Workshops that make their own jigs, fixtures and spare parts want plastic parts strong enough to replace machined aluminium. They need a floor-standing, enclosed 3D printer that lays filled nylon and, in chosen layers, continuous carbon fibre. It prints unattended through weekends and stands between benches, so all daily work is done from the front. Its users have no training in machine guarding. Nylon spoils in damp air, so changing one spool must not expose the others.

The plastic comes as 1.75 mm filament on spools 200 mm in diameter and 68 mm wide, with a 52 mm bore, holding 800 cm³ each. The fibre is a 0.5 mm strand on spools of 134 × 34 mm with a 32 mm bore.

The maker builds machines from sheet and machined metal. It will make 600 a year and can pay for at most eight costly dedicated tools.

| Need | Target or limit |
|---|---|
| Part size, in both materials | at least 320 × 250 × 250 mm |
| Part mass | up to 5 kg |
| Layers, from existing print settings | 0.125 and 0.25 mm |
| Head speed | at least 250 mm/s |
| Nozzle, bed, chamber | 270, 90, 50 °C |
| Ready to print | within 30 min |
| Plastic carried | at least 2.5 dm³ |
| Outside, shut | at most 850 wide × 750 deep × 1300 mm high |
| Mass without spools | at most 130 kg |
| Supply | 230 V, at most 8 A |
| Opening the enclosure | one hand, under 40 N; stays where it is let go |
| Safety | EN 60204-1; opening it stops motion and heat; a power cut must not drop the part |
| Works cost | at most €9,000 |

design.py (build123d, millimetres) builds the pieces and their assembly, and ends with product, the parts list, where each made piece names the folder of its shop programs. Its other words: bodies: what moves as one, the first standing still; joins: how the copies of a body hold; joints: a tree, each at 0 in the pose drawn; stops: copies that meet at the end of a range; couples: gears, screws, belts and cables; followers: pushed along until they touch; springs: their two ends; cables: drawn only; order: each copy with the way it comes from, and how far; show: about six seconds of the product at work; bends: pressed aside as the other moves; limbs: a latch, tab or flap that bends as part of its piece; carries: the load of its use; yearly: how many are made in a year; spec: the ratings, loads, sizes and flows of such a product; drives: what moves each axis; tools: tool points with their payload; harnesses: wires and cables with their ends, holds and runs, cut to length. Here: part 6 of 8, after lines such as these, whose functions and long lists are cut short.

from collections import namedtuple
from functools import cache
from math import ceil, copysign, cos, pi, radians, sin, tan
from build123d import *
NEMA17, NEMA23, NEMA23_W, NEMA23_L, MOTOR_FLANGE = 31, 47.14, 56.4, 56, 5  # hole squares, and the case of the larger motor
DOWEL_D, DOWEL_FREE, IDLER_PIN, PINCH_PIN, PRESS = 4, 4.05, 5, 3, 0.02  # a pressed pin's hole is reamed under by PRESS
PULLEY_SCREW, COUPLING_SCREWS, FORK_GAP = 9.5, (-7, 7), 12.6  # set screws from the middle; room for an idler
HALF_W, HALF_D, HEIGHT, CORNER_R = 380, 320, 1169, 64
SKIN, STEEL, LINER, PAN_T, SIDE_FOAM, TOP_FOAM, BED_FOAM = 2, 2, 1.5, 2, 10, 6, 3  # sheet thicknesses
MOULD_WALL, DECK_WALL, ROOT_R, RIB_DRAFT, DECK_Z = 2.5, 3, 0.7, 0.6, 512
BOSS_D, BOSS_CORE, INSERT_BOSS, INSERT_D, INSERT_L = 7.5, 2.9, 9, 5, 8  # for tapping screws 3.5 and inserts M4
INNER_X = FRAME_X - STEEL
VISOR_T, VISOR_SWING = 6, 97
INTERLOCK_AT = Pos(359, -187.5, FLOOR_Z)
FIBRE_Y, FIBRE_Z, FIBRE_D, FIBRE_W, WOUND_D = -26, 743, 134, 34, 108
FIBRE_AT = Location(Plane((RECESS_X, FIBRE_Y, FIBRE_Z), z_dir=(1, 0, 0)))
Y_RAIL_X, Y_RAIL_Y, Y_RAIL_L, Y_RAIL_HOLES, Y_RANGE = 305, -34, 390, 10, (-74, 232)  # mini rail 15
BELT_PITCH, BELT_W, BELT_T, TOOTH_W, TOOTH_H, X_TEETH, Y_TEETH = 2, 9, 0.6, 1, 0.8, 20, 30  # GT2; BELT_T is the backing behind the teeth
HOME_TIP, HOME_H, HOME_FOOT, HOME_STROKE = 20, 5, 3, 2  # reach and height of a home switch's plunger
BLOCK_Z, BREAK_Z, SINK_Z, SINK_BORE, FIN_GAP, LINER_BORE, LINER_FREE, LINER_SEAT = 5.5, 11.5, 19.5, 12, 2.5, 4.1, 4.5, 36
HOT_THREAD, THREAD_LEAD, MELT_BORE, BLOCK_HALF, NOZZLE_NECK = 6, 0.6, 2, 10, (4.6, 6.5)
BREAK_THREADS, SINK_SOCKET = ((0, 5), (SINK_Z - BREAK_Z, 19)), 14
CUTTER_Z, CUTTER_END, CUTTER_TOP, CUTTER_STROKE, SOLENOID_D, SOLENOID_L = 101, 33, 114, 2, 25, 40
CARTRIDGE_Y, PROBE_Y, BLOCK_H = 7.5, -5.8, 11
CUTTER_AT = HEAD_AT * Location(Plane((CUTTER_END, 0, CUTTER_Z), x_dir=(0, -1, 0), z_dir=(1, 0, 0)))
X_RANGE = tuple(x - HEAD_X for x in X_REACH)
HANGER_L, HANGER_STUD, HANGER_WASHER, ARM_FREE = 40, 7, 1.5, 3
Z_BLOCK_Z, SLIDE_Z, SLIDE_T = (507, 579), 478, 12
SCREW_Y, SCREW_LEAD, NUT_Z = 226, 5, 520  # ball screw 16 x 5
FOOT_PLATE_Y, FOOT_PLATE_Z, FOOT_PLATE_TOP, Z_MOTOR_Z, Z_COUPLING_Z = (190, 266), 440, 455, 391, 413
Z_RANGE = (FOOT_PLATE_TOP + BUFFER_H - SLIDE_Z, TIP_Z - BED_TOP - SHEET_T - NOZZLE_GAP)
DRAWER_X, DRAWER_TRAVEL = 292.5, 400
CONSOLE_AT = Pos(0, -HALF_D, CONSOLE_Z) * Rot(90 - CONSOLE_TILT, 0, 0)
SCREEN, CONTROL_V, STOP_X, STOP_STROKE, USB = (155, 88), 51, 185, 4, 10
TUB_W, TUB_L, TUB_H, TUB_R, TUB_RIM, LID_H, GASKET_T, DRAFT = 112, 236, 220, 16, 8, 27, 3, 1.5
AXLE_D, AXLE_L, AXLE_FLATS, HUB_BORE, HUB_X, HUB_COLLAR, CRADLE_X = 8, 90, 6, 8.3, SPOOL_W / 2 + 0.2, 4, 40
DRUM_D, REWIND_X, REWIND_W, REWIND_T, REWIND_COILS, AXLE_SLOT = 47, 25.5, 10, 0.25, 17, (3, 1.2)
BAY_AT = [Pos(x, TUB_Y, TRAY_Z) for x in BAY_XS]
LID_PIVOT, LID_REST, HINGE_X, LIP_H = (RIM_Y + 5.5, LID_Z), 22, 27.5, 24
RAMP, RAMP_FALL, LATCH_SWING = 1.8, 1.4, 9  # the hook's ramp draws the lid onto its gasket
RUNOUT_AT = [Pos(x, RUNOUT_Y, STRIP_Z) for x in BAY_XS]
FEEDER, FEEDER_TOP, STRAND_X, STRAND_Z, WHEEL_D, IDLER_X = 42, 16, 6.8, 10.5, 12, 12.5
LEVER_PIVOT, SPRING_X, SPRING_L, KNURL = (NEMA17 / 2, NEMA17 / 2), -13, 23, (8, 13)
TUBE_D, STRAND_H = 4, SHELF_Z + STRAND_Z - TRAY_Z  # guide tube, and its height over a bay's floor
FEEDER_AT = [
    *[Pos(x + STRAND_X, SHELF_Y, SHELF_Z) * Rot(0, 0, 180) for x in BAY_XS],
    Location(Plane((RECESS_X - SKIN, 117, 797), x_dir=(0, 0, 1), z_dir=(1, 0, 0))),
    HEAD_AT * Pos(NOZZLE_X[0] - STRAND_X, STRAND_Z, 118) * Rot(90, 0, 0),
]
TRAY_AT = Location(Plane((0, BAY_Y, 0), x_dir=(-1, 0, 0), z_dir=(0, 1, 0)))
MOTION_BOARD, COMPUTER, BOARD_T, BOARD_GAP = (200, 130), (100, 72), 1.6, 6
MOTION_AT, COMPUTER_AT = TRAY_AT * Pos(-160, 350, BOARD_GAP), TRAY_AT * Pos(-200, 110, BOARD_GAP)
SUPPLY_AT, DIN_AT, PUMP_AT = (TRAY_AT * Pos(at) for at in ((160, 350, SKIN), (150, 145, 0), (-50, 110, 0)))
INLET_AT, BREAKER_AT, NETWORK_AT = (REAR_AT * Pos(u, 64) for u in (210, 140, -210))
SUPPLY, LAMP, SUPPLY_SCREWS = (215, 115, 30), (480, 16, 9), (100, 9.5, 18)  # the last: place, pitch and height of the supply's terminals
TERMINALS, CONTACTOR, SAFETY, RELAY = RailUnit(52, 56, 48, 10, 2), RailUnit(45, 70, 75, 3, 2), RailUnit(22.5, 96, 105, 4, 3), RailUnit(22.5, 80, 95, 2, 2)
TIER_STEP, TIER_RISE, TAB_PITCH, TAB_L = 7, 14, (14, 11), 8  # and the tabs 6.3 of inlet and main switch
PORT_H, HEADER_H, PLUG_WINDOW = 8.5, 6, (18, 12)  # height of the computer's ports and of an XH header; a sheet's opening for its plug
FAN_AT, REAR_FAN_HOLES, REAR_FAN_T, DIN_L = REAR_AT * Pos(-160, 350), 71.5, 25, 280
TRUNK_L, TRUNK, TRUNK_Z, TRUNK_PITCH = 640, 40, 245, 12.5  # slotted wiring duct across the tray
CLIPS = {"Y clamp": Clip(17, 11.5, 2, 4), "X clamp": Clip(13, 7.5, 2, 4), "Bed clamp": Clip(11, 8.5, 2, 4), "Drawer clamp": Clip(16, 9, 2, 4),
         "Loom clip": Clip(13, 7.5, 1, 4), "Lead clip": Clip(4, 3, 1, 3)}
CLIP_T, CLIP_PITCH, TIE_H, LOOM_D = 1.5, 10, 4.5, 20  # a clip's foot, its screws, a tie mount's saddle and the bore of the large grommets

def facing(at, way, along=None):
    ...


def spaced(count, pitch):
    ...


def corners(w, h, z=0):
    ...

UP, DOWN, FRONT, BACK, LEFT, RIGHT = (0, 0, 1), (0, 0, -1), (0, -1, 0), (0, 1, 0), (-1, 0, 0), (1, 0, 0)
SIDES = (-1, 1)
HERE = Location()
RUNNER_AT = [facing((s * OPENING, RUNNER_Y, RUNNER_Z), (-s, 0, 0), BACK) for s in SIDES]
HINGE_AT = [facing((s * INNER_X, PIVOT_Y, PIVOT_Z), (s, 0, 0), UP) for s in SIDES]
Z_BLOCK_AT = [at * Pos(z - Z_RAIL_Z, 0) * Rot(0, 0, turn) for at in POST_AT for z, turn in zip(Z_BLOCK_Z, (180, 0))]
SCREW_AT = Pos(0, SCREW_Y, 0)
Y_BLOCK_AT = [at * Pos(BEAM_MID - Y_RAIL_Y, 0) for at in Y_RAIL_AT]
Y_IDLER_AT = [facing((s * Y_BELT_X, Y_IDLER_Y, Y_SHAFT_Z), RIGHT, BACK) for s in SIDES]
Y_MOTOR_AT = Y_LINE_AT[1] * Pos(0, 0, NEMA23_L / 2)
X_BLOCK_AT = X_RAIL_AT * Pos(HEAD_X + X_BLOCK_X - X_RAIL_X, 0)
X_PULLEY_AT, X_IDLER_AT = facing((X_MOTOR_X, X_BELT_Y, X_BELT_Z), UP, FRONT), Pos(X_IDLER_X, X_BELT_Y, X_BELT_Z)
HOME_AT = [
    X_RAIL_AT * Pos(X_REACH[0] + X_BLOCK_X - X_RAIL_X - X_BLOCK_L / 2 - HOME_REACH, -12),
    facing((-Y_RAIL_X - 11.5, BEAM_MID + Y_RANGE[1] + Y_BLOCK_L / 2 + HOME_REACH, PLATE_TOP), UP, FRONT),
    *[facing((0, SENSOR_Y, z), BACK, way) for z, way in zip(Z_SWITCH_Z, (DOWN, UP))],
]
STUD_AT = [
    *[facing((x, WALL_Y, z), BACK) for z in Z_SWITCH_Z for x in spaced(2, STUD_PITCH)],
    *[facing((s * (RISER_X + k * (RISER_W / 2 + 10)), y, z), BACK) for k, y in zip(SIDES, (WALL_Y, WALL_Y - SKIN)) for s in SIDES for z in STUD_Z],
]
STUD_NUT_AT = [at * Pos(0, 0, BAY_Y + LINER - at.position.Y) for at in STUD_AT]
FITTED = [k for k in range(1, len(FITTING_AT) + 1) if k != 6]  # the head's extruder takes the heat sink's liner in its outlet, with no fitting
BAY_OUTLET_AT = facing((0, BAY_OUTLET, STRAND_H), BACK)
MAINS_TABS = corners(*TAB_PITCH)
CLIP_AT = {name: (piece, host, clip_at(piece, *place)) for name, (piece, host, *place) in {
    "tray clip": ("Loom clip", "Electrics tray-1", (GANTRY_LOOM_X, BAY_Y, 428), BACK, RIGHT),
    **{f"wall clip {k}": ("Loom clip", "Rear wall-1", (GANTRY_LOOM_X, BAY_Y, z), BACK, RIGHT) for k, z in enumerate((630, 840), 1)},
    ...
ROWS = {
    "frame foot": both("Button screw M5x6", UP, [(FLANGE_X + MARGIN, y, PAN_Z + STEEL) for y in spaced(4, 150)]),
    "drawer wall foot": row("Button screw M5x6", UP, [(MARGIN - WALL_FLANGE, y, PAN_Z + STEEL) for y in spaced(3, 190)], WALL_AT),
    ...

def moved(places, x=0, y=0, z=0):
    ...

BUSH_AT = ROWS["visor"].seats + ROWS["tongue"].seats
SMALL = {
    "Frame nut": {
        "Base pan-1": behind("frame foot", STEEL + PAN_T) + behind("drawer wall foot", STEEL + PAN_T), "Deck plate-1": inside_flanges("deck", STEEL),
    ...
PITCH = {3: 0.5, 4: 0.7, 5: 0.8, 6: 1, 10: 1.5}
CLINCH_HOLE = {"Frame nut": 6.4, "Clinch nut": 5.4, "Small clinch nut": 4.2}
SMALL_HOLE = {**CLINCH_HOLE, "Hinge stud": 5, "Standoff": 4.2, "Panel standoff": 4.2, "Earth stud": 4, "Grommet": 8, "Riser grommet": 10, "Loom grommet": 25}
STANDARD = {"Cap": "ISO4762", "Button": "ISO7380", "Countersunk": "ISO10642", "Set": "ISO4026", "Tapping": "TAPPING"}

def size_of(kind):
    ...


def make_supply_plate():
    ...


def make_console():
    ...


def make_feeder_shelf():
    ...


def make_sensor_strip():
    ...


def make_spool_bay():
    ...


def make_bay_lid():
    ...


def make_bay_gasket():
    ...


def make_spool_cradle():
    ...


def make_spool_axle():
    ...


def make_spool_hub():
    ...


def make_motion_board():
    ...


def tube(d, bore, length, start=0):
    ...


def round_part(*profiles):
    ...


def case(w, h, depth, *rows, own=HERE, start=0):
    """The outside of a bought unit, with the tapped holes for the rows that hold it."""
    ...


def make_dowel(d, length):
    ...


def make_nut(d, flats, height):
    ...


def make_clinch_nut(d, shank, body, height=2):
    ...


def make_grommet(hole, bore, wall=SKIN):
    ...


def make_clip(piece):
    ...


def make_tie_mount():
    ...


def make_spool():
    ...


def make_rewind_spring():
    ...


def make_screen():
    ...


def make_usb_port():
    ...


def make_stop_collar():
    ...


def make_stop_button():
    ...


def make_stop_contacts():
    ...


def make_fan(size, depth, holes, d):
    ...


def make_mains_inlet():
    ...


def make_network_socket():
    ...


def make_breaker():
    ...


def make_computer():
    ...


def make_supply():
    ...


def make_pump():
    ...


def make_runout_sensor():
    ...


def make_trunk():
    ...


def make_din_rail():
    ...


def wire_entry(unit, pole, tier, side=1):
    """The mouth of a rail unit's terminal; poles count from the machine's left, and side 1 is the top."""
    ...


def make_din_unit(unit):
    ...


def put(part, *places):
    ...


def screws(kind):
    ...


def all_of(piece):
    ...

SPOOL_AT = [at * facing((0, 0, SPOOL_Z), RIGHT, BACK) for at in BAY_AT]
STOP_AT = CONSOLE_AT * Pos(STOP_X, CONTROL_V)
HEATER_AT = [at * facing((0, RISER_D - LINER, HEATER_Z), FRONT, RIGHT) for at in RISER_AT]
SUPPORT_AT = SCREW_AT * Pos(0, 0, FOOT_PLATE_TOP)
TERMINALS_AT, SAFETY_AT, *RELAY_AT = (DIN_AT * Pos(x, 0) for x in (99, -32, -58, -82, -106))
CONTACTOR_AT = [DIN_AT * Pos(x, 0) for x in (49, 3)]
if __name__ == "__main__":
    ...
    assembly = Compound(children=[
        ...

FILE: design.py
        CONSOLE_AT * make_console(),  # Console-1
        CONSOLE_AT * Pos(0, CONTROL_V) * make_screen(),  # Touch screen-1
        *put(round_part([(0, 0), (12, 0), (10.1, -7), (0, -7)]), *[at * Rot(180, 0, 0) for at in all_of("Screen pad")]),  # Screen pad
        CONSOLE_AT * Pos(-STOP_X, CONTROL_V) * make_usb_port(),  # USB port-1
        STOP_AT * make_stop_collar(),  # Stop collar-1
        STOP_AT * make_stop_button(),  # Stop button-1
        STOP_AT * make_stop_contacts(),  # Stop contacts-1
        make_feeder_shelf(),  # Feeder shelf-1
        make_sensor_strip(),  # Sensor strip-1
        *put(make_runout_sensor(), *RUNOUT_AT),  # Run-out sensor
        *put(make_spool_bay(), *BAY_AT),  # Spool bay
        *put(make_bay_lid(), *BAY_AT),  # Bay lid
        *put(make_bay_gasket(), *moved(BAY_AT, z=TUB_H)),  # Bay gasket
        *put(tube(8, 3, MOULD_WALL + 1), *all_of("Floor seal")),  # Floor seal
        *put(make_grommet(SMALL_HOLE["Grommet"], TUBE_D - 0.5, MOULD_WALL), *[at * BAY_OUTLET_AT for at in BAY_AT]),  # Bay grommet
        *put(make_dowel(3, 60), *[at * facing((-30, *LID_PIVOT), RIGHT) for at in BAY_AT]),  # Lid pin
        *put(tube(8, 3, 0.3), *[at * facing((s * (HINGE_X + 1.5), *LID_PIVOT), (s, 0, 0)) for at in BAY_AT for s in SIDES]),  # Pin retainer
        *put(make_spool_cradle(), *[at * Rot(0, 0, turn) for at in BAY_AT for turn in (180, 0)]),  # Spool cradle
        *put(make_spool_hub(), *[at * Rot(turn, 0, 0) * Pos(0, 0, HUB_X) for at in SPOOL_AT for turn in (180, 0)]),  # Spool hub
        *put(make_spool_axle(), *SPOOL_AT),  # Spool axle
        *put(make_rewind_spring(), *moved(SPOOL_AT, z=REWIND_X)),  # Rewind spring
        *put(make_spool(), *SPOOL_AT),  # Filament spool
        *put(case(70, 40, 20), *moved(BAY_AT, 0, -80, MOULD_WALL)),  # Desiccant pack
        SUPPLY_AT * make_supply_plate(),  # Supply plate-1
        SUPPLY_AT * make_supply(),  # Power supply-1
        MOTION_AT * make_motion_board(),  # Motion board-1
        COMPUTER_AT * make_computer(),  # Computer-1
        *put(tube(4.2, 3, STEEL + BOARD_GAP), *all_of("Standoff")),  # Standoff
        *put(tube(4.2, 3, HALF_W - SKIN - INNER_X), *all_of("Panel standoff")),  # Panel standoff
        PUMP_AT * make_pump(),  # Vacuum pump-1
        DIN_AT * make_din_rail(),  # DIN rail-1
        TERMINALS_AT * make_din_unit(TERMINALS),  # Terminal row-1
        *put(make_din_unit(CONTACTOR), *CONTACTOR_AT),  # Contactor
        SAFETY_AT * make_din_unit(SAFETY),  # Safety relay-1
        *put(make_din_unit(RELAY), *RELAY_AT),  # Heater relay
        TRAY_AT * Pos(0, TRUNK_Z) * make_trunk(),  # Wiring duct-1
        *put(tube(4, 0, 10), *all_of("Earth stud")),  # Earth stud
        *put(tube(8, 4.3, 0.5), *all_of("Earth washer")),  # Earth washer
        *put(make_nut(4, 7, 3.2), *all_of("Earth nut")),  # Earth nut
        *put(make_grommet(SMALL_HOLE["Grommet"], 5), *all_of("Grommet")),  # Grommet
        *put(make_grommet(SMALL_HOLE["Loom grommet"], LOOM_D), *all_of("Loom grommet")),  # Loom grommet
        *put(make_grommet(SMALL_HOLE["Riser grommet"], 6.5), *all_of("Riser grommet")),  # Riser grommet
        *put(make_clip("Y clamp"), *all_of("Y clamp")),  # Y clamp
        *put(make_clip("X clamp"), *all_of("X clamp")),  # X clamp
        *put(make_clip("Bed clamp"), *all_of("Bed clamp")),  # Bed clamp
        *put(make_clip("Drawer clamp"), *all_of("Drawer clamp")),  # Drawer clamp
        *put(make_clip("Loom clip"), *all_of("Loom clip")),  # Loom clip
        *put(make_clip("Lead clip"), *all_of("Lead clip")),  # Lead clip
        *put(make_tie_mount(), *all_of("Tie mount")),  # Tie mount
        INLET_AT * make_mains_inlet(),  # Mains inlet-1
        BREAKER_AT * make_breaker(),  # Main switch-1
        NETWORK_AT * make_network_socket(),  # Network socket-1
        FAN_AT * make_fan(80, REAR_FAN_T, REAR_FAN_HOLES, 4.4),  # Rear fan-1
        *put(make_clinch_nut(3, SMALL_HOLE["Small clinch nut"], 6.3, 1.5), *all_of("Small clinch nut")),  # Small clinch nut
        *put(make_clinch_nut(4, SMALL_HOLE["Clinch nut"], 7.9), *all_of("Clinch nut")),  # Clinch nut
        *put(make_clinch_nut(5, SMALL_HOLE["Frame nut"], 8.7), *all_of("Frame nut")),  # Frame nut
        *put(tube(INSERT_D, 4, INSERT_L, -INSERT_L), *all_of("Insert")),  # Insert
        *put(tube(5, 0, 15), *all_of("Hinge stud")),  # Hinge stud
        *put(make_nut(5, 8, 4.7), *all_of("Hinge nut")),  # Hinge nut
        *put(make_dowel(DOWEL_D, 12), *all_of("Dowel")),  # Dowel
        *put(tube(4, 0, 10), *STUD_AT),  # Clinch stud
        *put(make_nut(4, 7, 3.2), *STUD_NUT_AT),  # Stud nut
        *put(make_nut(4, 7, 3.2), *all_of("Column nut")),  # Column nut
        *put(make_nut(4, 7, 3.2), *all_of("Plain nut")),  # Plain nut
        *screws("Button screw M3x6"),  # Button screw M3x6
        *screws("Button screw M3x8"),  # Button screw M3x8
        *screws("Button screw M3x16"),  # Button screw M3x16
        *screws("Button screw M3x35"),  # Button screw M3x35
        *screws("Button screw M4x6"),  # Button screw M4x6
        *screws("Button screw M4x8"),  # Button screw M4x8
        *screws("Button screw M4x10"),  # Button screw M4x10
        *screws("Button screw M4x35"),  # Button screw M4x35
        *screws("Button screw M5x6"),  # Button screw M5x6
        *screws("Button screw M5x8"),  # Button screw M5x8
        *screws("Button screw M5x12"),  # Button screw M5x12
        *screws("Cap screw M3x8"),  # Cap screw M3x8
        *screws("Cap screw M3x12"),  # Cap screw M3x12
        *screws("Cap screw M3x16"),  # Cap screw M3x16
        *screws("Cap screw M3x20"),  # Cap screw M3x20
        *screws("Cap screw M3x30"),  # Cap screw M3x30
        *screws("Cap screw M3x35"),  # Cap screw M3x35
        *screws("Cap screw M4x10"),  # Cap screw M4x10
        *screws("Cap screw M4x12"),  # Cap screw M4x12
        *screws("Cap screw M4x16"),  # Cap screw M4x16
        *screws("Cap screw M4x25"),  # Cap screw M4x25
        *screws("Cap screw M4x35"),  # Cap screw M4x35
        *screws("Cap screw M4x60"),  # Cap screw M4x60
        *screws("Cap screw M5x16"),  # Cap screw M5x16
        *screws("Cap screw M5x20"),  # Cap screw M5x20
        *screws("Cap screw M6x25"),  # Cap screw M6x25
        *screws("Countersunk screw M3x8"),  # Countersunk screw M3x8
        *screws("Countersunk screw M4x12"),  # Countersunk screw M4x12
        *screws("Set screw M3x3"),  # Set screw M3x3
        *screws("Set screw M3x8"),  # Set screw M3x8
        *screws("Set screw M4x5"),  # Set screw M4x5
        *screws("Tapping screw 3.5x9.5"),  # Tapping screw 3.5x9.5
    ])


# ======== Product
def of(name, place=None, places=1):
    """The copies of a row of screws; with place, only those at that one of its places."""
    kind, seats = ROWS[name]
    before = sum(len(ROWS[n].seats) for n in list(ROWS)[:list(ROWS).index(name)] if ROWS[n].kind == kind)
    copies, each = [f"{kind}-{before + k + 1}" for k in range(len(seats))], len(seats) // places
    return copies if place is None else copies[(place - 1) * each:place * each]


def some(name, last, first=1):
    return [f"{name}-{k}" for k in range(first, last + 1)]


def nth(k, *names):
    return [f"{name}-{k}" for name in names]


def made(material, finish, *names):
    return {name: {"folder": name.lower().replace(" ", "_"), "material": material, "finish": finish} for name in names}


def bought(what, finish, grams, material="steel", **more):
    return {"bought": what, "finish": finish, "grams": grams, "material": material, **more}


def thread(d, z0, z1, male=False, pitch=None, at=HERE):
    ends = [[round(v, 2) for v in (at * Pos(0, 0, z)).position] for z in (z0, z1)]
    return {"male": male, "d": d, "pitch": pitch or PITCH[d], "from": ends[0], "to": ends[1]}


def tapped(name, own, grip, depth, seats=slice(None)):
    """The threads of a bought unit that a row's screws enter after passing through grip."""
    return [thread(size_of(ROWS[name].kind)[0], -grip, -grip - depth, at=own.inverse() * seat) for seat in ROWS[name].seats[seats]]


def step(copies, way, travel):
    return {"put": copies if isinstance(copies, list) else [copies], "from": list(way), "travel": travel}


def routed(copies, *path):
    return {"put": copies if isinstance(copies, list) else [copies], "path": [list(move) for move in path]}


def out_of(at, way=UP):
    return [round(v, 4) for v in (at * Pos(way)).position - at.position]


def fasten(*names, place=None, places=1):
    """The steps that drive rows of screws, one for each way they come from."""
    steps = []
    for name in names:
        ways, wanted, travel = {}, of(name, place, places), size_of(ROWS[name].kind)[1] + 3
        for copy, seat in zip(of(name), ROWS[name].seats):
            if copy in wanted:
                ways.setdefault(tuple(out_of(seat)), []).append(copy)
        steps += [step(copies, way, travel) for way, copies in ways.items()]
    return steps


def carried(host, piece):
    """The copies of a small part on that host, each with its place."""
    owners = [owner for owner, places in SMALL[piece].items() for _ in places]
    return {f"{piece}-{k + 1}": at for k, (owner, at) in enumerate(zip(owners, all_of(piece))) if owner == host}


def fit(host, *pieces):
    """The steps that put small parts on their host; studs and standoffs are pressed in from the far side."""
    steps = []
    for piece in pieces:
        ways = {}
        for copy, at in carried(host, piece).items():
            ways.setdefault(tuple(out_of(at, DOWN if piece.lower().endswith(("stud", "standoff")) else UP)), []).append(copy)
        steps += [step(copies, way, 5 if piece in CLINCH_HOLE else 16) for way, copies in ways.items()]
    return steps


def fit_holds(host):
    """The steps that put on a host's tie mounts, and its clips with their screws."""
    return [*fit(host, "Tie mount", *CLIPS), *fasten(*[name for name, (_, owner, _) in CLIP_AT.items() if owner == host])]


def fasten_rail(name, blocks, places, shift):
    """A rail's screws; those under its blocks go in with the blocks pushed along it."""
    seats = ROWS[name].seats
    hidden = [copy for copy, seat in zip(of(name), seats) if min((seat.position - at.position).length for at in places) < 38]
    return [step([copy for copy in of(name) if copy not in hidden], out_of(seats[0]), 20),
            {**step(hidden, out_of(seats[0]), 20), "aside": {block: shift for block in some(blocks, len(places))}}]


def group(name, first, *steps):
    return {"group": name, "steps": [{"put": first if isinstance(first, list) else [first]}, *steps]}


def feeder_steps(k):
    up, down, outlet, inlet = (out_of(FEEDER_AT[k - 1], way) for way in (UP, DOWN, FRONT, BACK))
    return [
        group(f"lever {k}", LEVER[k], step(f"Pinch bearing-{k}", outlet, 20), step(f"Pinch pin-{k}", up, 15),
              step(f"Lever sleeve-{k}", up, 15), step(f"Feeder spring-{k}", outlet, 30), step(FITTING[12 + k], inlet, 8)),
        group(f"feeder {k}", f"Feeder block-{k}", *[step("Fibre guide-1", outlet, 20)] * (k == 5), *([step(FITTING[k], outlet, 8)] if k in FITTING else [])),
        step(FEED_DRIVE[k], down, 50), step(f"@feeder {k}", up, 30), *fasten("feeder", place=k, places=6),
        step(f"Drive wheel-{k}", up, 25), *fasten("drive wheel", place=k, places=6), *[step("Fibre tyre-1", up, 20)] * (k == 5),
        step(f"@lever {k}", up, 25), *fasten("lever", place=k, places=6),
    ]


def joint(name, kind, on, at, axis, span=None, **more):
    return {"name": name, "type": kind, "on": on, "moves": more.pop("moves", name), "at": [round(v, 2) for v in at.position], "axis": list(axis),
            **({"range": list(span)} if span else {}), **more}


def spot(at, x=0, y=0, z=0):
    return [round(v, 1) for v in (at * Pos(x, y, z)).position]


GRAPHITE, SLATE, PEWTER, BLACK = "#35373a paint", "#303337 paint", "#4a4a51 paint", "black paint"
BRIGHT, GUNMETAL, DARK = "aluminium", "#68676e paint", "black plastic"
BLACK_ANODISED, GREY_ANODISED = "#1c1c1e anodised aluminium", "#68676e anodised aluminium"
SHEET_AL, BAR_AL = "aluminium 5052-H32", "aluminium 6061-T6"
TWO, FOUR, SIX = range(1, 3), range(1, 5), range(1, 7)
FEEDER_ON = {**{k: "drawer" for k in FOUR}, 5: "frame", 6: "head"}
LEVER = dict(zip(SIX, [*some("Feeder lever", 4), "Fibre lever-1", "Feeder lever-5"]))
FITTING = dict(zip(FITTED, some("Tube fitting", len(FITTED))))
FEED_DRIVE = dict(zip(SIX, [*[nth(k, "Bay motor", "Bay motor shaft") for k in FOUR], *[nth(1, motor, f"{motor} shaft") for motor in ("Feed motor", "Extruder motor")]]))
HOMES = [(1, "x home", "gantry", "X block-1"), (2, "y home", "frame", "Y block-1"), (3, "z top", "frame", *of("striker")), (4, "z home", "frame", *of("striker"))]
MOTOR_THREADS = [thread(3, 0, -5, at=Pos(p)) for p in corners(NEMA17, NEMA17)]
HINGE = "counterbalanced friction torque hinge with stops, spring 6.5 N m, friction 6.5 N m"  # the visor's weight asks 9 to 17 N m of the pair
RUNNER = "ball-bearing drawer slide 45 x 450 with hold-in detent and release lever"
Z_GUIDE, Y_GUIDE, X_GUIDE = "linear guide rail 15 with square blocks", "miniature linear guide rail 15 with long block", "miniature linear guide rail 12 with long block"
BALL_SCREW, SUPPORT, STOP = "ball screw 16 x 5 with flanged nut", "fixed bearing unit FK 12", "emergency stop button 22 mm, twist release, 2 NC 24 V"
# The motors are wound for the current of the boards' drivers
X_MOTOR, FEED_MOTOR = "stepper motor NEMA 17 24 V 1.7 A 0.45 N m", "stepper motor NEMA 17 24 V 1 A 0.2 N m"
Y_MOTOR, Z_MOTOR = "double-shaft stepper motor NEMA 23 24 V 1.7 A 1.2 N m", "stepper motor NEMA 23 24 V 1.7 A 1.2 N m with power-off brake"
SOLENOID, HOME = "tubular push solenoid 25 x 40, 24 V 70 W pulsed, 50 N at 2 mm, with return spring", "plunger limit switch 24 V 1 A with return spring"

PIECES = {
    **made("steel DC01", BLACK, "Base pan", "Side frame left", "Side frame right", "Drawer wall", "Deck plate", "Drawer tray", "Feeder shelf", "Extruder bracket",
           "Pillar cap", "Conduit bracket", "Console carrier", "Bed loom bracket"),
    **made(SHEET_AL, GRAPHITE, "Side panel left", "Side panel right", "Top cover", "Rear panel", "Drawer front"),
    **made(SHEET_AL, "#1f2023 paint", "Hood"),
    **made(SHEET_AL, SLATE, "Rear wall", "Column left", "Column right", "Air duct left", "Air duct right"),
    **made(SHEET_AL, PEWTER, "Wall strip", "Bed skirt", "Bed tray", "Conduit trough", "Y trough"),
    **made(SHEET_AL, BLACK, "Fibre bay", "Electrics tray"),
    **made(SHEET_AL, BRIGHT, "Plenum", "Riser", "Fan baffle", "Gantry shield", "Wiper bracket", "Spool cradle", "Belt guard left", "Belt guard right", "Supply plate",
           "Sensor strip", "Loom trough"),
    **made("acrylic", "clear", "Visor"),  # cast sheet, draped hot over a form and annealed
    **made("PC", "clear", "Bay lid"),
    **made("PC-ABS V0", "#3e4043 plastic", "Console", "Spool bay"),
    **made("PC-ABS V0", "#2c2e31 plastic", "Deck cover"),
    **made("PC-ABS V0", "#55555c plastic", "Intake hood"),
    # Soft closed-cell EPDM foam, 20 kPa when squeezed by a third; under the bed, silicone foam for 200 C
    **made("foam", "black rubber", "Bay gasket", "Bed insulation", "Side insulation", "Top insulation", "Wall insulation", "Shield baffle", "Belt baffle"),
    **made("aluminium tooling plate", BRIGHT, "Bed plate", "Gantry plate"),
    **made(BAR_AL, BRIGHT, "X beam", "Y carriage", "Y belt clamp", "Y idler fork", "Pillow block", "Y motor mount", "X motor mount", "X idler fork",
           "X belt anchor", "X belt clamp", "Head plate", "Heat sink", "Heater block", "Feeder block", "Feeder lever", "Fibre lever", "Merging block",
           "Z foot plate", "Z motor mount", "Nut block", "Cross bar", "Sensor bar"),
    **made(BAR_AL, BLACK_ANODISED, "Z post", "Z carriage", "Bed arm", "Visor hub"),
    **made(BAR_AL, BLACK, "Fibre spindle"),
    **made("free-cutting steel 11SMnPb30", "blackened steel", "Spindle cap"),
    **made(BAR_AL, GREY_ANODISED, "Head body", "Head cover"),
    **made("acetal (POM)", DARK, "Spool hub"),
    **made("stainless steel 303", "stainless steel", "Lever sleeve", "Y shaft", "Fibre guide", "Spool axle"),
    **made("stainless steel 304", "stainless steel", "Nozzle shield", "Merger cover"),
    **made("titanium grade 5", "stainless steel", "Heat break", "Fibre heat break"),
    **made("mild steel S235", BLACK, "Foot block"),
    **made("tool steel H13", "steel", "Plastic nozzle", "Fibre nozzle"),
    **made("nitriding steel 41CrAlMo7", "steel", "Cutter block"),  # bought quenched and tempered
    **made("tool steel O1", "steel", "Drive wheel", "Cutter blade"),
    **made("FR4", "green plastic", "Motion board", "Head board"),
    "Foot": bought("levelling foot M10 x 40, pad 54", "zinc steel", 120, threads=[thread(10, 21, 55, True)]),
    "Foot nut": {"bought": "ISO4035 M10"},
    "Frame shim": bought("slotted peel shim 24 x 20 x 1, slot 6", "stainless steel", 3, "stainless steel 304"),
    "Hinge case": bought(HINGE, "blackened steel", 330),
    "Hinge shaft": bought(HINGE, "steel", 90),
    "Visor bush": bought("countersunk nylon bush M4 for glazing 6", DARK, 0.2, "PA6"),
    "Visor seal": bought("hollow silicone sealing profile 12 x 10, self-adhesive", "black rubber", 24, "silicone"),
    "Brow seal": bought("hollow silicone sealing profile 6 x 9, flocked, self-adhesive", "black rubber", 28, "silicone"),
    "Interlock switch": bought("coded interlock switch 24 V with magnetic catch 20 N", "#a9abae plastic", 30, "PBT-GF30",
                               threads=tapped("interlock", INTERLOCK_AT, DECK_WALL, 6.5)),
    "Interlock magnet": bought("tongue with coded magnet for the interlock, with two screw holes", "#a9abae plastic", 6, "PBT-GF30"),
    "Chamber lamp": bought("LED bar 24 V 8 W, self-adhesive", "white plastic", 90, "PC"),
    "Wiper brush": bought("nozzle wiper pad 20 x 24", "#b8b0a0 plastic", 7, "silicone"),
    "Slot brush": bought("double strip brush 52 x 411, self-adhesive", "#18191b plastic", 35, "PA6", flexible=True),
    "Chamber heater": bought("finned PTC air heater 230 V 250 W with thermostat, thermal fuse and earth tab", BRIGHT, 240, "aluminium",
                             threads=tapped("chamber heater", HEATER_AT[1], LINER + 0.5, 6, slice(2, 4))),
    "Chamber fan": bought("fan 60 x 25 24 V 5 W, 18 l/s free, 160 Pa, ball bearings, for 70 C", DARK, 90, "PBT-GF30"),
    "Chamber sensor": bought("screw-in air temperature sensor M4, thermistor 100 k", "stainless steel", 5, threads=[thread(4, 0, -6, True)]),
    "Drag washer": bought("felt washer 32 x 44 x 2.3", "grey felt", 1, "felt"),
    "Spindle magnet": {"bought": "MAGNET 12x3"},

    "Fibre spool": bought("spool of continuous carbon fibre, 150 cm3", DARK, 290, "ABS", prop=True),
    "Filament spool": bought("spool of filament 1.75, 800 cm3", DARK, 1150, "ABS"),
    "Desiccant pack": bought("silica gel cartridge 70 x 40 x 20", "white plastic", 45, "PP"),
    "Rewind spring": bought("power spring 10 x 0.25 x 1500 with slipping outer coil, 10 N mm a turn, slips at 70 N mm in a drum of 47", "stainless steel", 30,
                            "stainless spring steel 301", flexible=True),
    "Build sheet": bought("build sheet 400 x 324 x 0.5", "clear", 80, "PEI", prop=True),
    "Z rail": bought(Z_GUIDE, "steel", 660),
    "Z block": bought(Z_GUIDE, "steel", 180, threads=tapped("z block", Z_BLOCK_AT[0], SLIDE_T, 5, slice(4))),
    "Y rail": bought(Y_GUIDE, "steel", 410),
    "Y block": bought(Y_GUIDE, "steel", 92, threads=tapped("y block", Y_BLOCK_AT[0], 4.5, 4.2, slice(4))),
    "X rail": bought(X_GUIDE, "steel", 310),
    "X block": bought(X_GUIDE, "steel", 54, threads=tapped("x block", X_BLOCK_AT, 4.8, 3.9)),
    "Ball screw": bought(BALL_SCREW, "steel", 720, threads=[thread(12, FOOT_PLATE_TOP - 26, FOOT_PLATE_TOP - 14, True, 1)]),
    "Ball nut": bought(BALL_SCREW, "steel", 190),
    "Screw support": bought(SUPPORT, "blackened steel", 190),
    "Support rings": bought(SUPPORT, "steel", 50),
    "Screw lock nut": bought("precision lock nut M12x1", "blackened steel", 14, threads=[thread(12, 0, 8, pitch=1)]),
    "Top bearing outer": {"bought": "BEARING 6000"}, "Top bearing inner": {"bought": "BEARING 6000"},
    "Y bearing outer": {"bought": "BEARING 608"}, "Y bearing inner": {"bought": "BEARING 608"},
    "Pinch bearing": {"bought": "BEARING 623"},
    "Z motor": bought(Z_MOTOR, BLACK, 950), "Z motor shaft": bought(Z_MOTOR, "steel", 200),
    "Y motor": bought(Y_MOTOR, BLACK, 520), "Y motor shaft": bought(Y_MOTOR, "steel", 200),
    "X motor": bought(X_MOTOR, BLACK, 255, threads=MOTOR_THREADS), "X motor shaft": bought(X_MOTOR, "steel", 28),
    "Bay motor": bought(X_MOTOR, BLACK, 255, threads=MOTOR_THREADS), "Bay motor shaft": bought(X_MOTOR, "steel", 28),
    "Extruder motor": bought(X_MOTOR, BLACK, 255, threads=MOTOR_THREADS), "Extruder motor shaft": bought(X_MOTOR, "steel", 28),
    "Feed motor": bought(FEED_MOTOR, BLACK, 130, threads=MOTOR_THREADS), "Feed motor shaft": bought(FEED_MOTOR, "steel", 28),
    "Z coupling": bought("flexible jaw coupling 8 to 10", BRIGHT, 22, "aluminium",
                         threads=[thread(4, r, 11, at=facing((0, 0, z), RIGHT)) for r, z in zip((4, 5), COUPLING_SCREWS)]),
    "Y coupling": bought("flexible jaw coupling 8 to 8", BRIGHT, 23, "aluminium", threads=[thread(4, 4, 11, at=facing((0, 0, z), RIGHT)) for z in COUPLING_SCREWS]),
    "X pulley": bought("timing pulley GT2, 20 teeth, bore 5", BRIGHT, 7, "aluminium", threads=[thread(4, 2.5, 8, at=facing((0, 0, PULLEY_SCREW), RIGHT))]),
    "Y pulley": bought("timing pulley GT2, 30 teeth, bore 8", BRIGHT, 13, "aluminium", threads=[thread(4, 4, 10, at=facing((0, 0, PULLEY_SCREW), RIGHT))]),
    "X idler": bought("idler pulley GT2, 20 teeth, on ball bearings, bore 5", BRIGHT, 6, "aluminium"),
    "Y idler": bought("idler pulley GT2, 30 teeth, on ball bearings, bore 5", BRIGHT, 12, "aluminium"),
    "X belt": bought("timing belt GT2 9 x 1210, cut from the roll", "black rubber", 15, "rubber"),
    "Y belt": bought("timing belt GT2 9 x 1024, cut from the roll", "black rubber", 13, "rubber"),
    "X idler pin": {"bought": "ISO2338 5x18"}, "Y idler pin": {"bought": "ISO2338 5x24"},
    "Pinch pin": {"bought": "ISO2338 3x10"}, "Lid pin": {"bought": "ISO2338 3x60"}, "Tension pin": {"bought": "ISO2338 4x20"},
    "Cutter pin": bought("coiled spring pin ISO 8750 2 x 12", "blackened steel", 0.2, "spring steel"),
    "Pin retainer": bought("push-on retaining clip for shaft 3", "blackened steel", 0.1, "spring steel", flexible=True),
    "End stop": bought("steel stop pin 10 x 22 with polyurethane sleeve and M4 stud", "#d9d6cc plastic", 7, threads=[thread(4, 0, -6, True)]),
    "Home switch": bought(HOME, "#c9cacc plastic", 2, "PBT-GF30"), "Home plunger": bought(HOME, "stainless steel", 0.4),
    "Bed heater": bought("silicone heating mat 230 V 500 W with thermistor, thermostat and thermal fuse", "#b5482a plastic", 240, "silicone"),
    "Vacuum fitting": bought("push-in 4 fitting M5, high temperature", "brass", 3, "brass", threads=[thread(5, 0, -4, True)]),
    "Tube fitting": bought("push-in 4 fitting M5", "brass", 3, "brass", threads=[thread(5, 0, -4, True)]),
    "Head fan": bought("fan 30 x 10 24 V 2 W", DARK, 8, "PBT-GF30"),
    "Rear fan": bought("fan 80 x 25 24 V 3 W", DARK, 80, "PBT-GF30"),
    "Heater cartridge": bought("heater cartridge 6 x 20 24 V 50 W", "stainless steel", 4),
    "Nozzle sensor": bought("temperature sensor Pt1000 3 x 15", "stainless steel", 1),
    "Seat ring": bought("aluminium ring DIN 7603 A 12 x 16 x 1", BRIGHT, 0.2, "aluminium"),
    "Wave washer": bought("wave washer 12.2 x 16 x 0.2, free height 2, 15 N/mm", "blackened steel", 0.15, "spring steel"),
    "Camera": bought("camera module 5 V 1 W", GUNMETAL, 30, "aluminium"),
    "Laser micrometer": bought("laser distance sensor 24 V 1 W, class 2", GUNMETAL, 75, "aluminium"),
    "Solenoid": bought(SOLENOID, "zinc steel", 110, threads=[thread(10, 0, -7, True, 1)]),
    "Solenoid plunger": bought(SOLENOID, "steel", 9),
    "Feeder spring": bought("compression spring 1.1 x 7.5, free length 28, 6 N/mm", "steel", 1, "spring steel"),
    "Bed spring": bought("die spring ISO 10243 10 x 5, free length 32, 13 N/mm", "blue paint", 5, "spring steel"),
    "Skirt hanger": bought("hexagon spacer M5 x 40, male and female", "stainless steel", 16, "stainless steel 303",
                           threads=[thread(5, 0, -HANGER_STUD, True), thread(5, HANGER_L, HANGER_L - 12)]),
    "Hanger washer": bought("insulating washer 5.3 x 10 x 1.5, glass epoxy", "#b9b58a plastic", 0.2, "FR4"),
    "Fibre liner": bought("PTFE liner 4 x 1 x 63.5, coned at one end", "white plastic", 1.6, "PTFE"),
    "Fibre sensor": bought("in-line optical strand motion sensor 24 V, for tube 4", DARK, 40, "ABS"),
    "Filament buffer": bought("in-line filament buffer with sprung slide and Hall sensor 24 V, for tube 4", DARK, 45, "ABS"),
    "Runner outer": bought(RUNNER, "zinc steel", 300),
    "Runner inner": bought(RUNNER, "zinc steel", 170),
    "Touch screen": bought("touch screen 7 inch 5 V 3 W, with bonding tape", "#dfe3ea plastic", 190, "glass"),
    "Screen pad": {"bought": "FOOT 12x7"},
    "USB port": bought("snap-in USB panel socket with lead", "#4a4c50 plastic", 5, "PBT-GF30"),
    "Stop collar": bought(STOP, "#e2c51c plastic", 14, "PA6", threads=[thread(22, 0, -14, True, 1)]),
    "Stop button": bought(STOP, "#d8322a plastic", 10, "PA6"),
    "Stop contacts": bought(STOP, DARK, 30, "PA6", threads=[thread(22, -MOULD_WALL, -16, pitch=1)]),
    "Power supply": bought("power supply 230 V to 24 V 350 W", BRIGHT, 760, "aluminium", threads=tapped("supply", SUPPLY_AT, SKIN, 6)),
    "Computer": bought("single-board computer 24 V 12 W with heat sink", "green paint", 130, "FR4"),
    "Vacuum pump": bought("diaphragm vacuum pump 24 V 10 W on rubber mounts, with filter, sensor and vent valve", DARK, 420, "aluminium"),
    "DIN rail": bought("DIN rail 35 x 7.5 x 280", "zinc steel", 80),
    "Terminal row": bought("row of 10 four-wire rail terminals 2.5 mm2 (four for earth), with bridges", "grey plastic", 80, "PA6"),
    "Contactor": bought("three-pole contactor 230 V 12 A (20 A at 24 V DC) with mirror contact, coil 24 V AC/DC with suppressor", "grey plastic", 220, "PA6"),
    "Safety relay": bought("safety relay 24 V with two two-channel inputs", "#e2c51c plastic", 170, "PA6"),
    "Heater relay": bought("solid-state relay 230 V 10 A, input 24 V", DARK, 140, "PA6"),
    "Mains inlet": bought("filtered inlet C14 250 V 10 A", DARK, 60, "PA6"),
    "Main switch": bought("two-pole rocker switch with breaker 250 V 10 A", DARK, 35, "PA6"),
    "Network socket": bought("panel coupler RJ45", DARK, 15, "PA6"),
    "Small clinch nut": {"bought": "CLINCH M3"}, "Clinch nut": {"bought": "CLINCH M4"}, "Frame nut": {"bought": "CLINCH M5"},
    "Standoff": {"bought": "STANDOFF M3x8"}, "Insert": {"bought": "INSERT M4x8"}, **{nut: {"bought": "ISO4032 M4"} for nut in ("Column nut", "Plain nut")},
    "Panel standoff": {"bought": "STANDOFF M3x16"},
    "Hinge stud": {"bought": "STUD M5x15"}, "Hinge nut": {"bought": "ISO4032 M5"}, "Dowel": {"bought": "ISO2338 4x12"},
    "Top circlip": bought("circlip DIN 472 26 x 1.2", "blackened steel", 2, "spring steel", flexible=True),
    "Y circlip": bought("circlip DIN 472 22 x 1", "blackened steel", 1.1, "spring steel", flexible=True),
    "Wiring duct": bought("slotted wiring duct 40 x 40 x 640 with cover, self-adhesive", "grey plastic", 150, "PVC"),
    "Grommet": bought("rubber grommet, hole 8, bore 5", "black rubber", 0.3, "rubber"),
    "Bay grommet": bought("rubber grommet, hole 8, bore 3.5", "black rubber", 0.4, "rubber"),
    "Floor seal": bought("closed-cell EPDM foam washer 3 x 8 x 3.5", "black rubber", 0.03, "foam"),
    "Trough spacer": bought("spacer tube 3.2 x 6 x 25", BRIGHT, 1.4, "aluminium"),
    "Intake spacer": bought("spacer tube 4.3 x 8 x 16", DARK, 0.7, "PA6"),
    "Striker spacer": bought("spacer tube 5.3 x 8 x 5", "zinc steel", 1.1),
    "Lead sleeve": bought("silicone cable bush 3.5 x 5.5 x 8", "black rubber", 0.2, "silicone"),
    "Loom grommet": bought("rubber grommet, hole 25, bore 20", "black rubber", 1.5, "rubber"),
    "Riser grommet": bought("silicone membrane grommet, hole 10, for leads of 2 to 6.5", "black rubber", 0.4, "silicone"),
    **{piece: bought(f"nylon P-clip {clip.d}" if clip.screws == 1 else f"nylon conduit clamp {clip.d} for two screws", DARK, clip.screws, "PA6") for piece, clip in CLIPS.items()},
    "Tie mount": bought("cable tie mount 15 x 15, acrylic adhesive for 105 C", DARK, 0.7, "PA6"),
    "Filament sensor": bought("ball-plunger touch sensor M5 24 V, 0.5 N, trips at 0.3", "stainless steel", 4, threads=[thread(5, 0, -4, True, 0.5)]),
    "Run-out sensor": bought("slotted light barrier 24 V PNP, slot 8", DARK, 3, "PBT-GF30"),
    "Fibre tyre": bought("polyurethane tube 14 x 12, 90 Shore A, 5 long", "#c98f2c plastic", 0.4, "TPU"),
    "Clinch stud": {"bought": "STUD M4x10", "finish": SLATE}, "Stud nut": {"bought": "ISO4032 M4"},
    "Earth stud": {"bought": "STUD M4x10"}, "Earth nut": {"bought": "ISO4032 M4"},
    "Earth washer": bought("toothed lock washer DIN 6798 A 4.3", "zinc steel", 0.2, "spring steel"),
    **{r.kind: {"bought": f"{STANDARD[r.kind.split()[0]]} {r.kind.split()[-1]}", "finish": "zinc steel"} for r in ROWS.values()},
}
PIECES[ROWS["visor"].kind]["finish"] = PIECES[ROWS["side panel foot"].kind]["finish"] = "blackened steel"
PIECES["Heat sink"]["threads"] = [thread(HOT_THREAD, 0, 12)]
PIECES["Heat break"]["threads"] = PIECES["Fibre heat break"]["threads"] = [thread(HOT_THREAD, *span, True) for span in BREAK_THREADS]
PIECES["Heater block"]["threads"] = [thread(HOT_THREAD, 0, BLOCK_H)]
PIECES["Plastic nozzle"]["threads"] = PIECES["Fibre nozzle"]["threads"] = [thread(HOT_THREAD, NOZZLE_NECK[1], BREAK_Z, True)]


def feeder_copies(k):
    outlet = [FITTING[k]] if k in FITTING else []
    return [FEED_DRIVE[k][0], *nth(k, "Feeder block", "Lever sleeve", "Feeder spring"), *outlet, *of("feeder", k, 6), *of("lever", k, 6)]


def rows(*names):
    return [copy for name in names for copy in of(name)]


BODIES = {
    "frame": ["Base pan-1"],
    "visor": ["Visor-1", "Brow seal-1", "Interlock magnet-1", *some("Visor hub", 2), *some("Visor bush", len(BUSH_AT)), *some("Hinge shaft", 2),
              *rows("visor", "tongue", "visor hub")],
    "bed": [*nth(1, "Z carriage", "Nut block", "Ball nut", "Cross bar", "Bed plate", "Bed heater", "Bed insulation", "Vacuum fitting", "Bed skirt", "Bed tray",
                 "Build sheet", "Striker spacer"),
            *some("Z block", 4), *some("Bed arm", 2), *some("Bed loom bracket", 2), *some("Bed spring", 3), *some("Hanger washer", 4), *some("Skirt hanger", 4),
            *rows("z block", "nut block", "ball nut", "striker", "arm", "cross bar", "bed", "skirt", "bed earth", "bed loom bracket")],
    "z screw": [*nth(1, "Ball screw", "Support rings", "Screw lock nut", "Top bearing inner", "Z motor shaft", "Z coupling"), *of("z coupling")],
    "gantry": [*nth(1, "X beam", "X rail", "X motor mount", "X motor", "X idler fork", "X idler pin", "Tension pin", "X belt", "Home switch", "Conduit trough"),
               "Conduit bracket-1", *some("End stop", 8, 7),
               *some("Y block", 2), *some("Y carriage", 2), *some("Y belt clamp", 2), *some("Trough spacer", 3), *of("home", 1, 4),
               *rows("y block", "y clamp", "beam", "x rail", "x mount", "x motor", "x fork", "x tension", "trough")],
    "y shaft": ["Y motor shaft-1", *[copy for k in TWO for copy in nth(k, "Y shaft", "Y coupling", "Y pulley")], *some("Y bearing inner", 4),
                *rows("y coupling", "y pulley")],
    **{f"y idler {k}": [f"Y idler-{k}"] for k in TWO},
    "x pulley": ["X pulley-1", "X motor shaft-1", *of("x pulley")],
    "x idler": ["X idler-1"],
    "head": [*nth(1, "X block", "Head plate", "Head body", "Head cover", "Nozzle shield", "Plastic nozzle", "Fibre nozzle", "Camera", "Laser micrometer",
                  "Extruder bracket", "Cutter block", "Cutter pin", "Solenoid", "Head board", "Heat break", "Fibre heat break", "Fibre liner",
                  "Seat ring", "Wave washer"),
             FITTING[12], *of("head board"), *feeder_copies(6),
             *[copy for k in TWO for copy in nth(k, "X belt anchor", "X belt clamp", "Lead sleeve", "Head fan", "Heat sink", "Heater block",
                                                 "Heater cartridge", "Nozzle sensor")],
             *rows("x block", "x clamp", "head earth", "head body", "head cover", "nozzle shield", "head fan", "heat sink", "cartridge", "probe", "camera", "laser",
                   "extruder bracket", "cutter")],
    "cutter": ["Cutter blade-1", "Solenoid plunger-1"],
    "drawer": [*nth(1, "Drawer tray", "Drawer front", "Console carrier", "Console", "Touch screen", "USB port", "Stop collar", "Stop contacts", "Feeder shelf"),
               "Sensor strip-1", *rows("sensor strip", "run-out"),
               *some("Runner inner", 2), *some("Spool cradle", 8), *some("Pin retainer", 8), *rows("tray", "drawer front", "carrier", "console", "cheek", "shelf", "bay"),
               *[copy for k in FOUR for copy in nth(k, "Spool bay", "Bay gasket", "Bay grommet", "Lid pin", "Desiccant pack",
                                                   "Spool axle", "Rewind spring", "Run-out sensor") + feeder_copies(k)]],
    "stop button": ["Stop button-1"],
    "fibre spool": ["Fibre spool-1"],
    **{f"lid {k}": [f"Bay lid-{k}"] for k in FOUR},
    **{f"spool {k}": [f"Filament spool-{k}", *some("Spool hub", 2 * k, 2 * k - 1)] for k in FOUR},
    **{f"feed {k}": [FEED_DRIVE[k][1], f"Drive wheel-{k}", *of("drive wheel", k, 6)] for k in SIX},
    **{f"lever {k}": [LEVER[k], *nth(k, "Pinch bearing", "Pinch pin"), FITTING[12 + k]] for k in SIX},
    **{name: [f"Home plunger-{k}"] for k, name, _, _ in HOMES},
}
BODIES["feed 5"].append("Fibre tyre-1")
for members in BODIES.values():
    members += [copy for host in members for piece in SMALL for copy in carried(host, piece)]
    members += rows(*[name for name, (_, host, _) in CLIP_AT.items() if host in members])

JOINS = [
    # TIG stitches, before coating
    *[[block, "Base pan-1", "weld"] for block in some("Foot block", 4)],
    ["Fibre bay-1", "Column left-1", "weld"], ["Air duct left-1", "Column left-1", "weld"], ["Air duct right-1", "Column right-1", "weld"],
    ["Bed tray-1", "Bed skirt-1", "weld"],
    # Nuts, studs and standoffs are clinched, and the knurled inserts are melted in
    *[[copy, host, how] for how, *pieces in (("press", *CLINCH_HOLE, "Insert", "Hinge stud", "Standoff", "Panel standoff", "Earth stud", "Dowel"),
                                             ("snap", "Grommet", "Riser grommet", "Loom grommet"), ("glue", "Tie mount", "Screen pad"))
      for piece in pieces for host in SMALL[piece] for copy in carried(host, piece)],
    *[[stud, sheet, "press"] for first, last, sheet in ((1, 8, "Rear wall-1"), (9, 10, "Column left-1"), (11, 12, "Column right-1"))
      for stud in some("Clinch stud", last, first)],
    *[[unit, "DIN rail-1", "snap"] for unit in [*nth(1, "Terminal row", "Safety relay"), *some("Contactor", 2), *some("Heater relay", 3)]],
    *[[*nth(k, "Y idler pin", "Y idler fork"), "press"] for k in TWO], ["Tension pin-1", "X beam-1", "press"],
    *[[f"Y bearing inner-{k + n}", f"Y shaft-{k}", "press"] for k in TWO for n in (0, 2)],
    ["X idler pin-1", "X idler fork-1", "press"], ["Cutter pin-1", "Cutter block-1", "press"], ["USB port-1", "Console-1", "snap"],
    ["Cutter blade-1", "Solenoid plunger-1", "glue"],  # retaining compound; the cut bears on the blade's shoulder
    ["Top bearing inner-1", "Ball screw-1", "press"],  # a push fit, in which the screw's free end floats as the frame warms
    ["Spindle cap-1", "Spindle magnet-1", "magnet"], ["Spindle magnet-1", "Fibre spindle-1", "glue"], ["Fibre tyre-1", "Drive wheel-5", "glue"],
    *[[f"Pinch pin-{k}", other, "press"] for k in SIX for other in (LEVER[k], f"Pinch bearing-{k}")],
    *[[*nth(k, a, b), how] for k in FOUR
      for a, b, how in (("Bay gasket", "Spool bay", "glue"), ("Bay grommet", "Spool bay", "snap"), ("Desiccant pack", "Spool bay", "rests"),
                        ("Rewind spring", "Spool axle", "snap"))],
    *[[f"Spool axle-{k}", cradle, "rests"] for k in FOUR for cradle in some("Spool cradle", 2 * k, 2 * k - 1)],
    *[[hub, f"Filament spool-{k}", "press"] for k in FOUR for hub in some("Spool hub", 2 * k, 2 * k - 1)],
    *[[clip, f"Lid pin-{k}", "clamp"] for k in FOUR for clip in some("Pin retainer", 2 * k, 2 * k - 1)],
    *[[*nth(1, a, b), "glue"] for a, b in (("Interlock magnet", "Visor"), ("Chamber lamp", "Hood"), ("Wiper brush", "Wiper bracket"), ("Bed heater", "Bed plate"),
                                           ("Bed insulation", "Bed heater"), ("Touch screen", "Console"), ("Drag washer", "Fibre spindle"),
                                           ("Wiring duct", "Electrics tray"), ("Brow seal", "Visor"))],
    ["Side insulation-1", "Side panel left-1", "glue"], ["Side insulation-2", "Side panel right-1", "glue"], ["Top insulation-1", "Top cover-1", "glue"],
    ["Wall insulation-1", "Rear wall-1", "glue"], ["Visor seal-1", "Column left-1", "glue"], ["Visor seal-2", "Column right-1", "glue"],
    *[[f"{piece}-{k}", f"{host}-1", "glue"] for k in TWO
      for piece, host in (("Slot brush", "Rear wall"), ("Shield baffle", "Gantry shield"), ("Belt baffle", "Gantry plate"), ("Lead sleeve", "Head body"))],
    ["Build sheet-1", "Bed plate-1", "rests"],  # at work, the vacuum holds it
]

JOINTS = [
    joint("y axis", "slide", "frame", Y_BLOCK_AT[1], BACK, Y_RANGE, moves="gantry"),
    joint("x axis", "slide", "gantry", X_BLOCK_AT, RIGHT, X_RANGE, moves="head"),
    joint("z axis", "slide", "frame", SCREW_AT * Pos(0, 0, NUT_Z), UP, Z_RANGE, moves="bed"),
    joint("z screw", "hinge", "frame", SUPPORT_AT, UP),
    joint("y shaft", "hinge", "frame", Y_MOTOR_AT, RIGHT),
    *[joint(f"y idler {k}", "hinge", "frame", Y_IDLER_AT[k - 1], RIGHT) for k in TWO],
    joint("x pulley", "hinge", "gantry", X_PULLEY_AT, UP),
    joint("x idler", "hinge", "gantry", X_IDLER_AT, UP),
    joint("cutter", "slide", "head", CUTTER_AT, LEFT, (0, CUTTER_STROKE)),
    joint("visor", "hinge", "frame", HINGE_AT[1], LEFT, (0, VISOR_SWING), holds_by=nth(2, "Hinge case", "Hinge shaft")),
    joint("drawer", "slide", "frame", RUNNER_AT[1], FRONT, (0, DRAWER_TRAVEL)),
    joint("stop button", "slide", "drawer", STOP_AT, out_of(STOP_AT, DOWN), (0, STOP_STROKE), holds_by=nth(1, "Stop collar", "Stop button")),
    joint("fibre spool", "hinge", "frame", FIBRE_AT * Pos(0, 0, FIBRE_W / 2), RIGHT, holds_by=nth(1, "Drag washer", "Fibre spool")),
    *[joint(name, "slide", on, at * Pos(HOME_TIP, 0, HOME_H), out_of(at, LEFT), (0, HOME_STROKE)) for at, (_, name, on, _) in zip(HOME_AT, HOMES)],
    *[joint(f"lid {k}", "hinge", "drawer", BAY_AT[k - 1] * Pos(0, *LID_PIVOT), LEFT, (0, 90), after={"drawer": DRAWER_TRAVEL, f"latch {k}": LATCH_SWING},
            holds_by="hand") for k in FOUR],
    *[joint(f"spool {k}", "hinge", "drawer", SPOOL_AT[k - 1], RIGHT, holds_by=[f"Rewind spring-{k}", f"Spool hub-{2 * k}"]) for k in FOUR],
    *[joint(f"feed {k}", "hinge", FEEDER_ON[k], FEEDER_AT[k - 1], out_of(FEEDER_AT[k - 1])) for k in SIX],
    *[joint(f"lever {k}", "hinge", FEEDER_ON[k], FEEDER_AT[k - 1] * Pos(*LEVER_PIVOT, STRAND_Z), out_of(FEEDER_AT[k - 1]), (0, 10)) for k in SIX],
]

STOPS = [{"joint": name, "at": at, "between": list(pair)} for name, at, *pair in (
    *[("z axis", at, "Z carriage-1", f"End stop-{k}") for at, k in zip(Z_RANGE, (1, 2))],
    *[("y axis", at, "Y carriage-2", f"End stop-{k}") for at, k in zip(Y_RANGE, (5, 6))],
    *[("x axis", at, "Head plate-1", f"End stop-{k}") for at, k in zip(X_RANGE, (7, 8))],
    *[("cutter", at, "Solenoid plunger-1", "Solenoid-1") for at in (0, CUTTER_STROKE)],
    *[("visor", at, "Hinge shaft-2", "Hinge case-2") for at in (0, VISOR_SWING)],
    *[("drawer", at, "Runner inner-2", "Runner outer-2") for at in (0, DRAWER_TRAVEL)],
    *[("stop button", at, "Stop button-1", "Stop collar-1") for at in (0, STOP_STROKE)],
    *[(f"lid {k}", 90, *nth(k, "Bay lid", "Spool bay")) for k in FOUR],
    *[(f"lever {k}", 0, LEVER[k], f"Feeder block-{k}") for k in SIX],
    *[(name, at, *nth(k, "Home plunger", "Home switch")) for k, name, _, _ in HOMES for at in (0, HOME_STROKE)],
)]

COUPLES = [
    {"follows": "z screw", "drive": "z axis", "ratio": -360 / SCREW_LEAD, "between": ["Ball screw-1", "Ball nut-1"], "unit": True},
    {"follows": "x pulley", "drive": "x axis", "ratio": 360 / (X_TEETH * BELT_PITCH), "between": ["X pulley-1", "X belt clamp-1"], "belt": "X belt-1"},
    {"follows": "x idler", "drive": "x pulley", "between": ["X idler-1", "X pulley-1"], "belt": "X belt-1"},
    {"follows": "y shaft", "drive": "y axis", "ratio": 360 / (Y_TEETH * BELT_PITCH), "between": ["Y pulley-2", "Y belt clamp-2"], "belt": "Y belt-2"},
    *[{"follows": f"y idler {k}", "drive": "y shaft", "between": nth(k, "Y idler", "Y pulley"), "belt": f"Y belt-{k}"} for k in TWO],
]

DRIVES = [
    {"joint": "x axis", "by": nth(1, "X motor", "X motor shaft"), "rated": 50, "peak": 70, "speed": 300, "brake": False},
    {"joint": "y axis", "by": nth(1, "Y motor", "Y motor shaft"), "rated": 90, "peak": 125, "speed": 300, "brake": False},
    {"joint": "z axis", "by": nth(1, "Z motor", "Z motor shaft"), "rated": 900, "peak": 1350, "speed": 50, "brake": True},
    {"joint": "cutter", "by": nth(1, "Solenoid", "Solenoid plunger"), "rated": 50, "peak": 70, "speed": 200, "brake": False},
    *[{"joint": f"feed {k}", "by": FEED_DRIVE[k], "rated": 0.3, "peak": 0.45, "speed": 720, "brake": False} for k in (*FOUR, 6)],
    {"joint": "feed 5", "by": FEED_DRIVE[5], "rated": 0.15, "peak": 0.2, "speed": 720, "brake": False},
]


# ======== Wiring
# Supplies:
#   230 V, 6 A, breaker 10 A: inlet, main switch, terminals; from there the 24 V supply and, through two poles of both contactors in series, three
#     relays, for the bed heater (2.2 A) and the two chamber heaters (1.1 A each). Panel wires are 1.5 mm2, the heaters' 1 mm2 silicone in sleeves.
#   Earth: inlet to a stud of its own on the base pan; pan to terminals and right frame; terminals to tray, left frame, rear wall, bed and chamber
#     heaters; tray to drawer and head; straps to rear panel, side panels and top cover. Hood and chamber lining are bonded by their masked screw seats.
#   24 V, 14.6 A, by four wires AWG16 to the motion board, where it is fused in two rails.
#     Drives, 10 A, through the third pole of both contactors: motors, Z brake, and the head's extruder, solenoid and cartridges (5 A, fused 7.5).
#     Control, 5 A, never switched: all else, each lead behind a 1.5 A fuse of its own.
#   Stop button and interlock each have two channels to the safety relay, which drops both contactors, watches their mirror contacts and tells the
#     motion board. The motion board also drops them if a heater runs away.
#   Motion board: X, Y and Z motors, Z brake, four bay feeders, fibre feeder, three heater relays, two chamber fans, pump, vent valve, lamp, rear fan,
#     computer; inputs from four home switches, four run-out and four filament sensors, filament buffer, fibre sensor, vacuum sensor,
#     two chamber sensors and the bed's sensor.
#   Head board, fed through the rolling conduits of Y and X: extruder, solenoid and two cartridges; its controller, two fans, nozzle sensors, camera
#     and laser are on the control rail, and run on with the visor open.
#   Computer: screen, USB port, network socket.
TUBE_R, CABLE_R = 45, 24  # the bends of a filament's guide tube and of a cable at rest


def bends(corners_at, r=TUBE_R):
    """The points where a line's bends begin and end, each with its direction."""
    points = [Vector(*at) for at in corners_at]
    legs = [b - a for a, b in zip(points, points[1:])]
    wanted = [0, *(r * tan(radians(a.get_angle(b)) / 2) for a, b in zip(legs, legs[1:])), 0]
    room = [min(1, leg.length / max(a + b, 0.1)) for leg, a, b in zip(legs, wanted, wanted[1:])]
    ways = [leg.normalized() for leg in legs]
    return [[(points[k] + way * (s * wanted[k] * min(room[k - 1:k + 1])), way) for s, way in zip(SIDES, ways[k - 1:k + 1])] for k in range(1, len(legs))]


def tidy(vector, digits=1):
    return [round(v, digits) for v in vector]


def line(d, finish, *way):
    """A strand or its Bowden tube from corner to corner; a name is the body that carries the corners after it."""
    body, bodies, points = "frame", [], []
    for item in way:
        if isinstance(item, str):
            body = item
        else:
            bodies.append(body)
            points.append(Vector(*item))
    through = [(bodies[0], points[0], points[1] - points[0])]
    for on, bend in zip(bodies[1:], bends(points)):
        for at, heading in bend:
            if min((at - through[-1][1]).length, (at - points[-1]).length) > 1:
                through.append((on, at, heading))
    through.append((body, points[-1], points[-1] - points[-2]))
    return {"d": d, "finish": finish, "through": [[on, tidy(at), tidy(heading.normalized(), 3)] for on, at, heading in through]}


# ---- Ends: plugs, terminals and the leads that units come with
def end(on, by, at, **more):
    """The wire leaves along the place's z, and the pins run along its x."""
    return {"on": on, "by": by, "at": spot(at), "out": out_of(at), "row": out_of(at, RIGHT), **more}


def lead(on, own, at, way):
    return end(on, "lead", own * facing(at, way))


def in_header(on, at, poles, **more):
    return end(on, f"JST XH {poles}", at * Pos(0, 0, HEADER_H), **more)


def singles(on, by, own, way, pins):
    """Single terminals side by side, each at its point of the unit."""
    middle = sum((Vector(at) for at in pins.values()), Vector()) / len(pins)
    return {"on": on, "by": by, "at": spot(own, *middle), "out": out_of(own, way), "pins": {pin: spot(own, *at) for pin, at in pins.items()}}


def ferrules(copy, tier, poles, side=1):
    unit, at = RAIL_UNITS[copy]
    return singles(copy, "ferrule", at, (0, side, 0), {pin: wire_entry(unit, pole, tier, side) for pin, pole in poles.items()})


def spades(on, at, depth, **tabs):
    return singles(on, "spade 6.3", at * Pos(0, 0, -depth - TAB_L / 2), DOWN, {pin: MAINS_TABS[k] for pin, k in tabs.items()})


def forks(first, *pins):
    place, pitch, floor = SUPPLY_SCREWS
    return singles("Power supply-1", "fork", SUPPLY_AT, RIGHT, {pin: (place, v, floor) for pin, v in zip(pins, spaced(9, pitch)[first:])}) | {"row": out_of(SUPPLY_AT)}
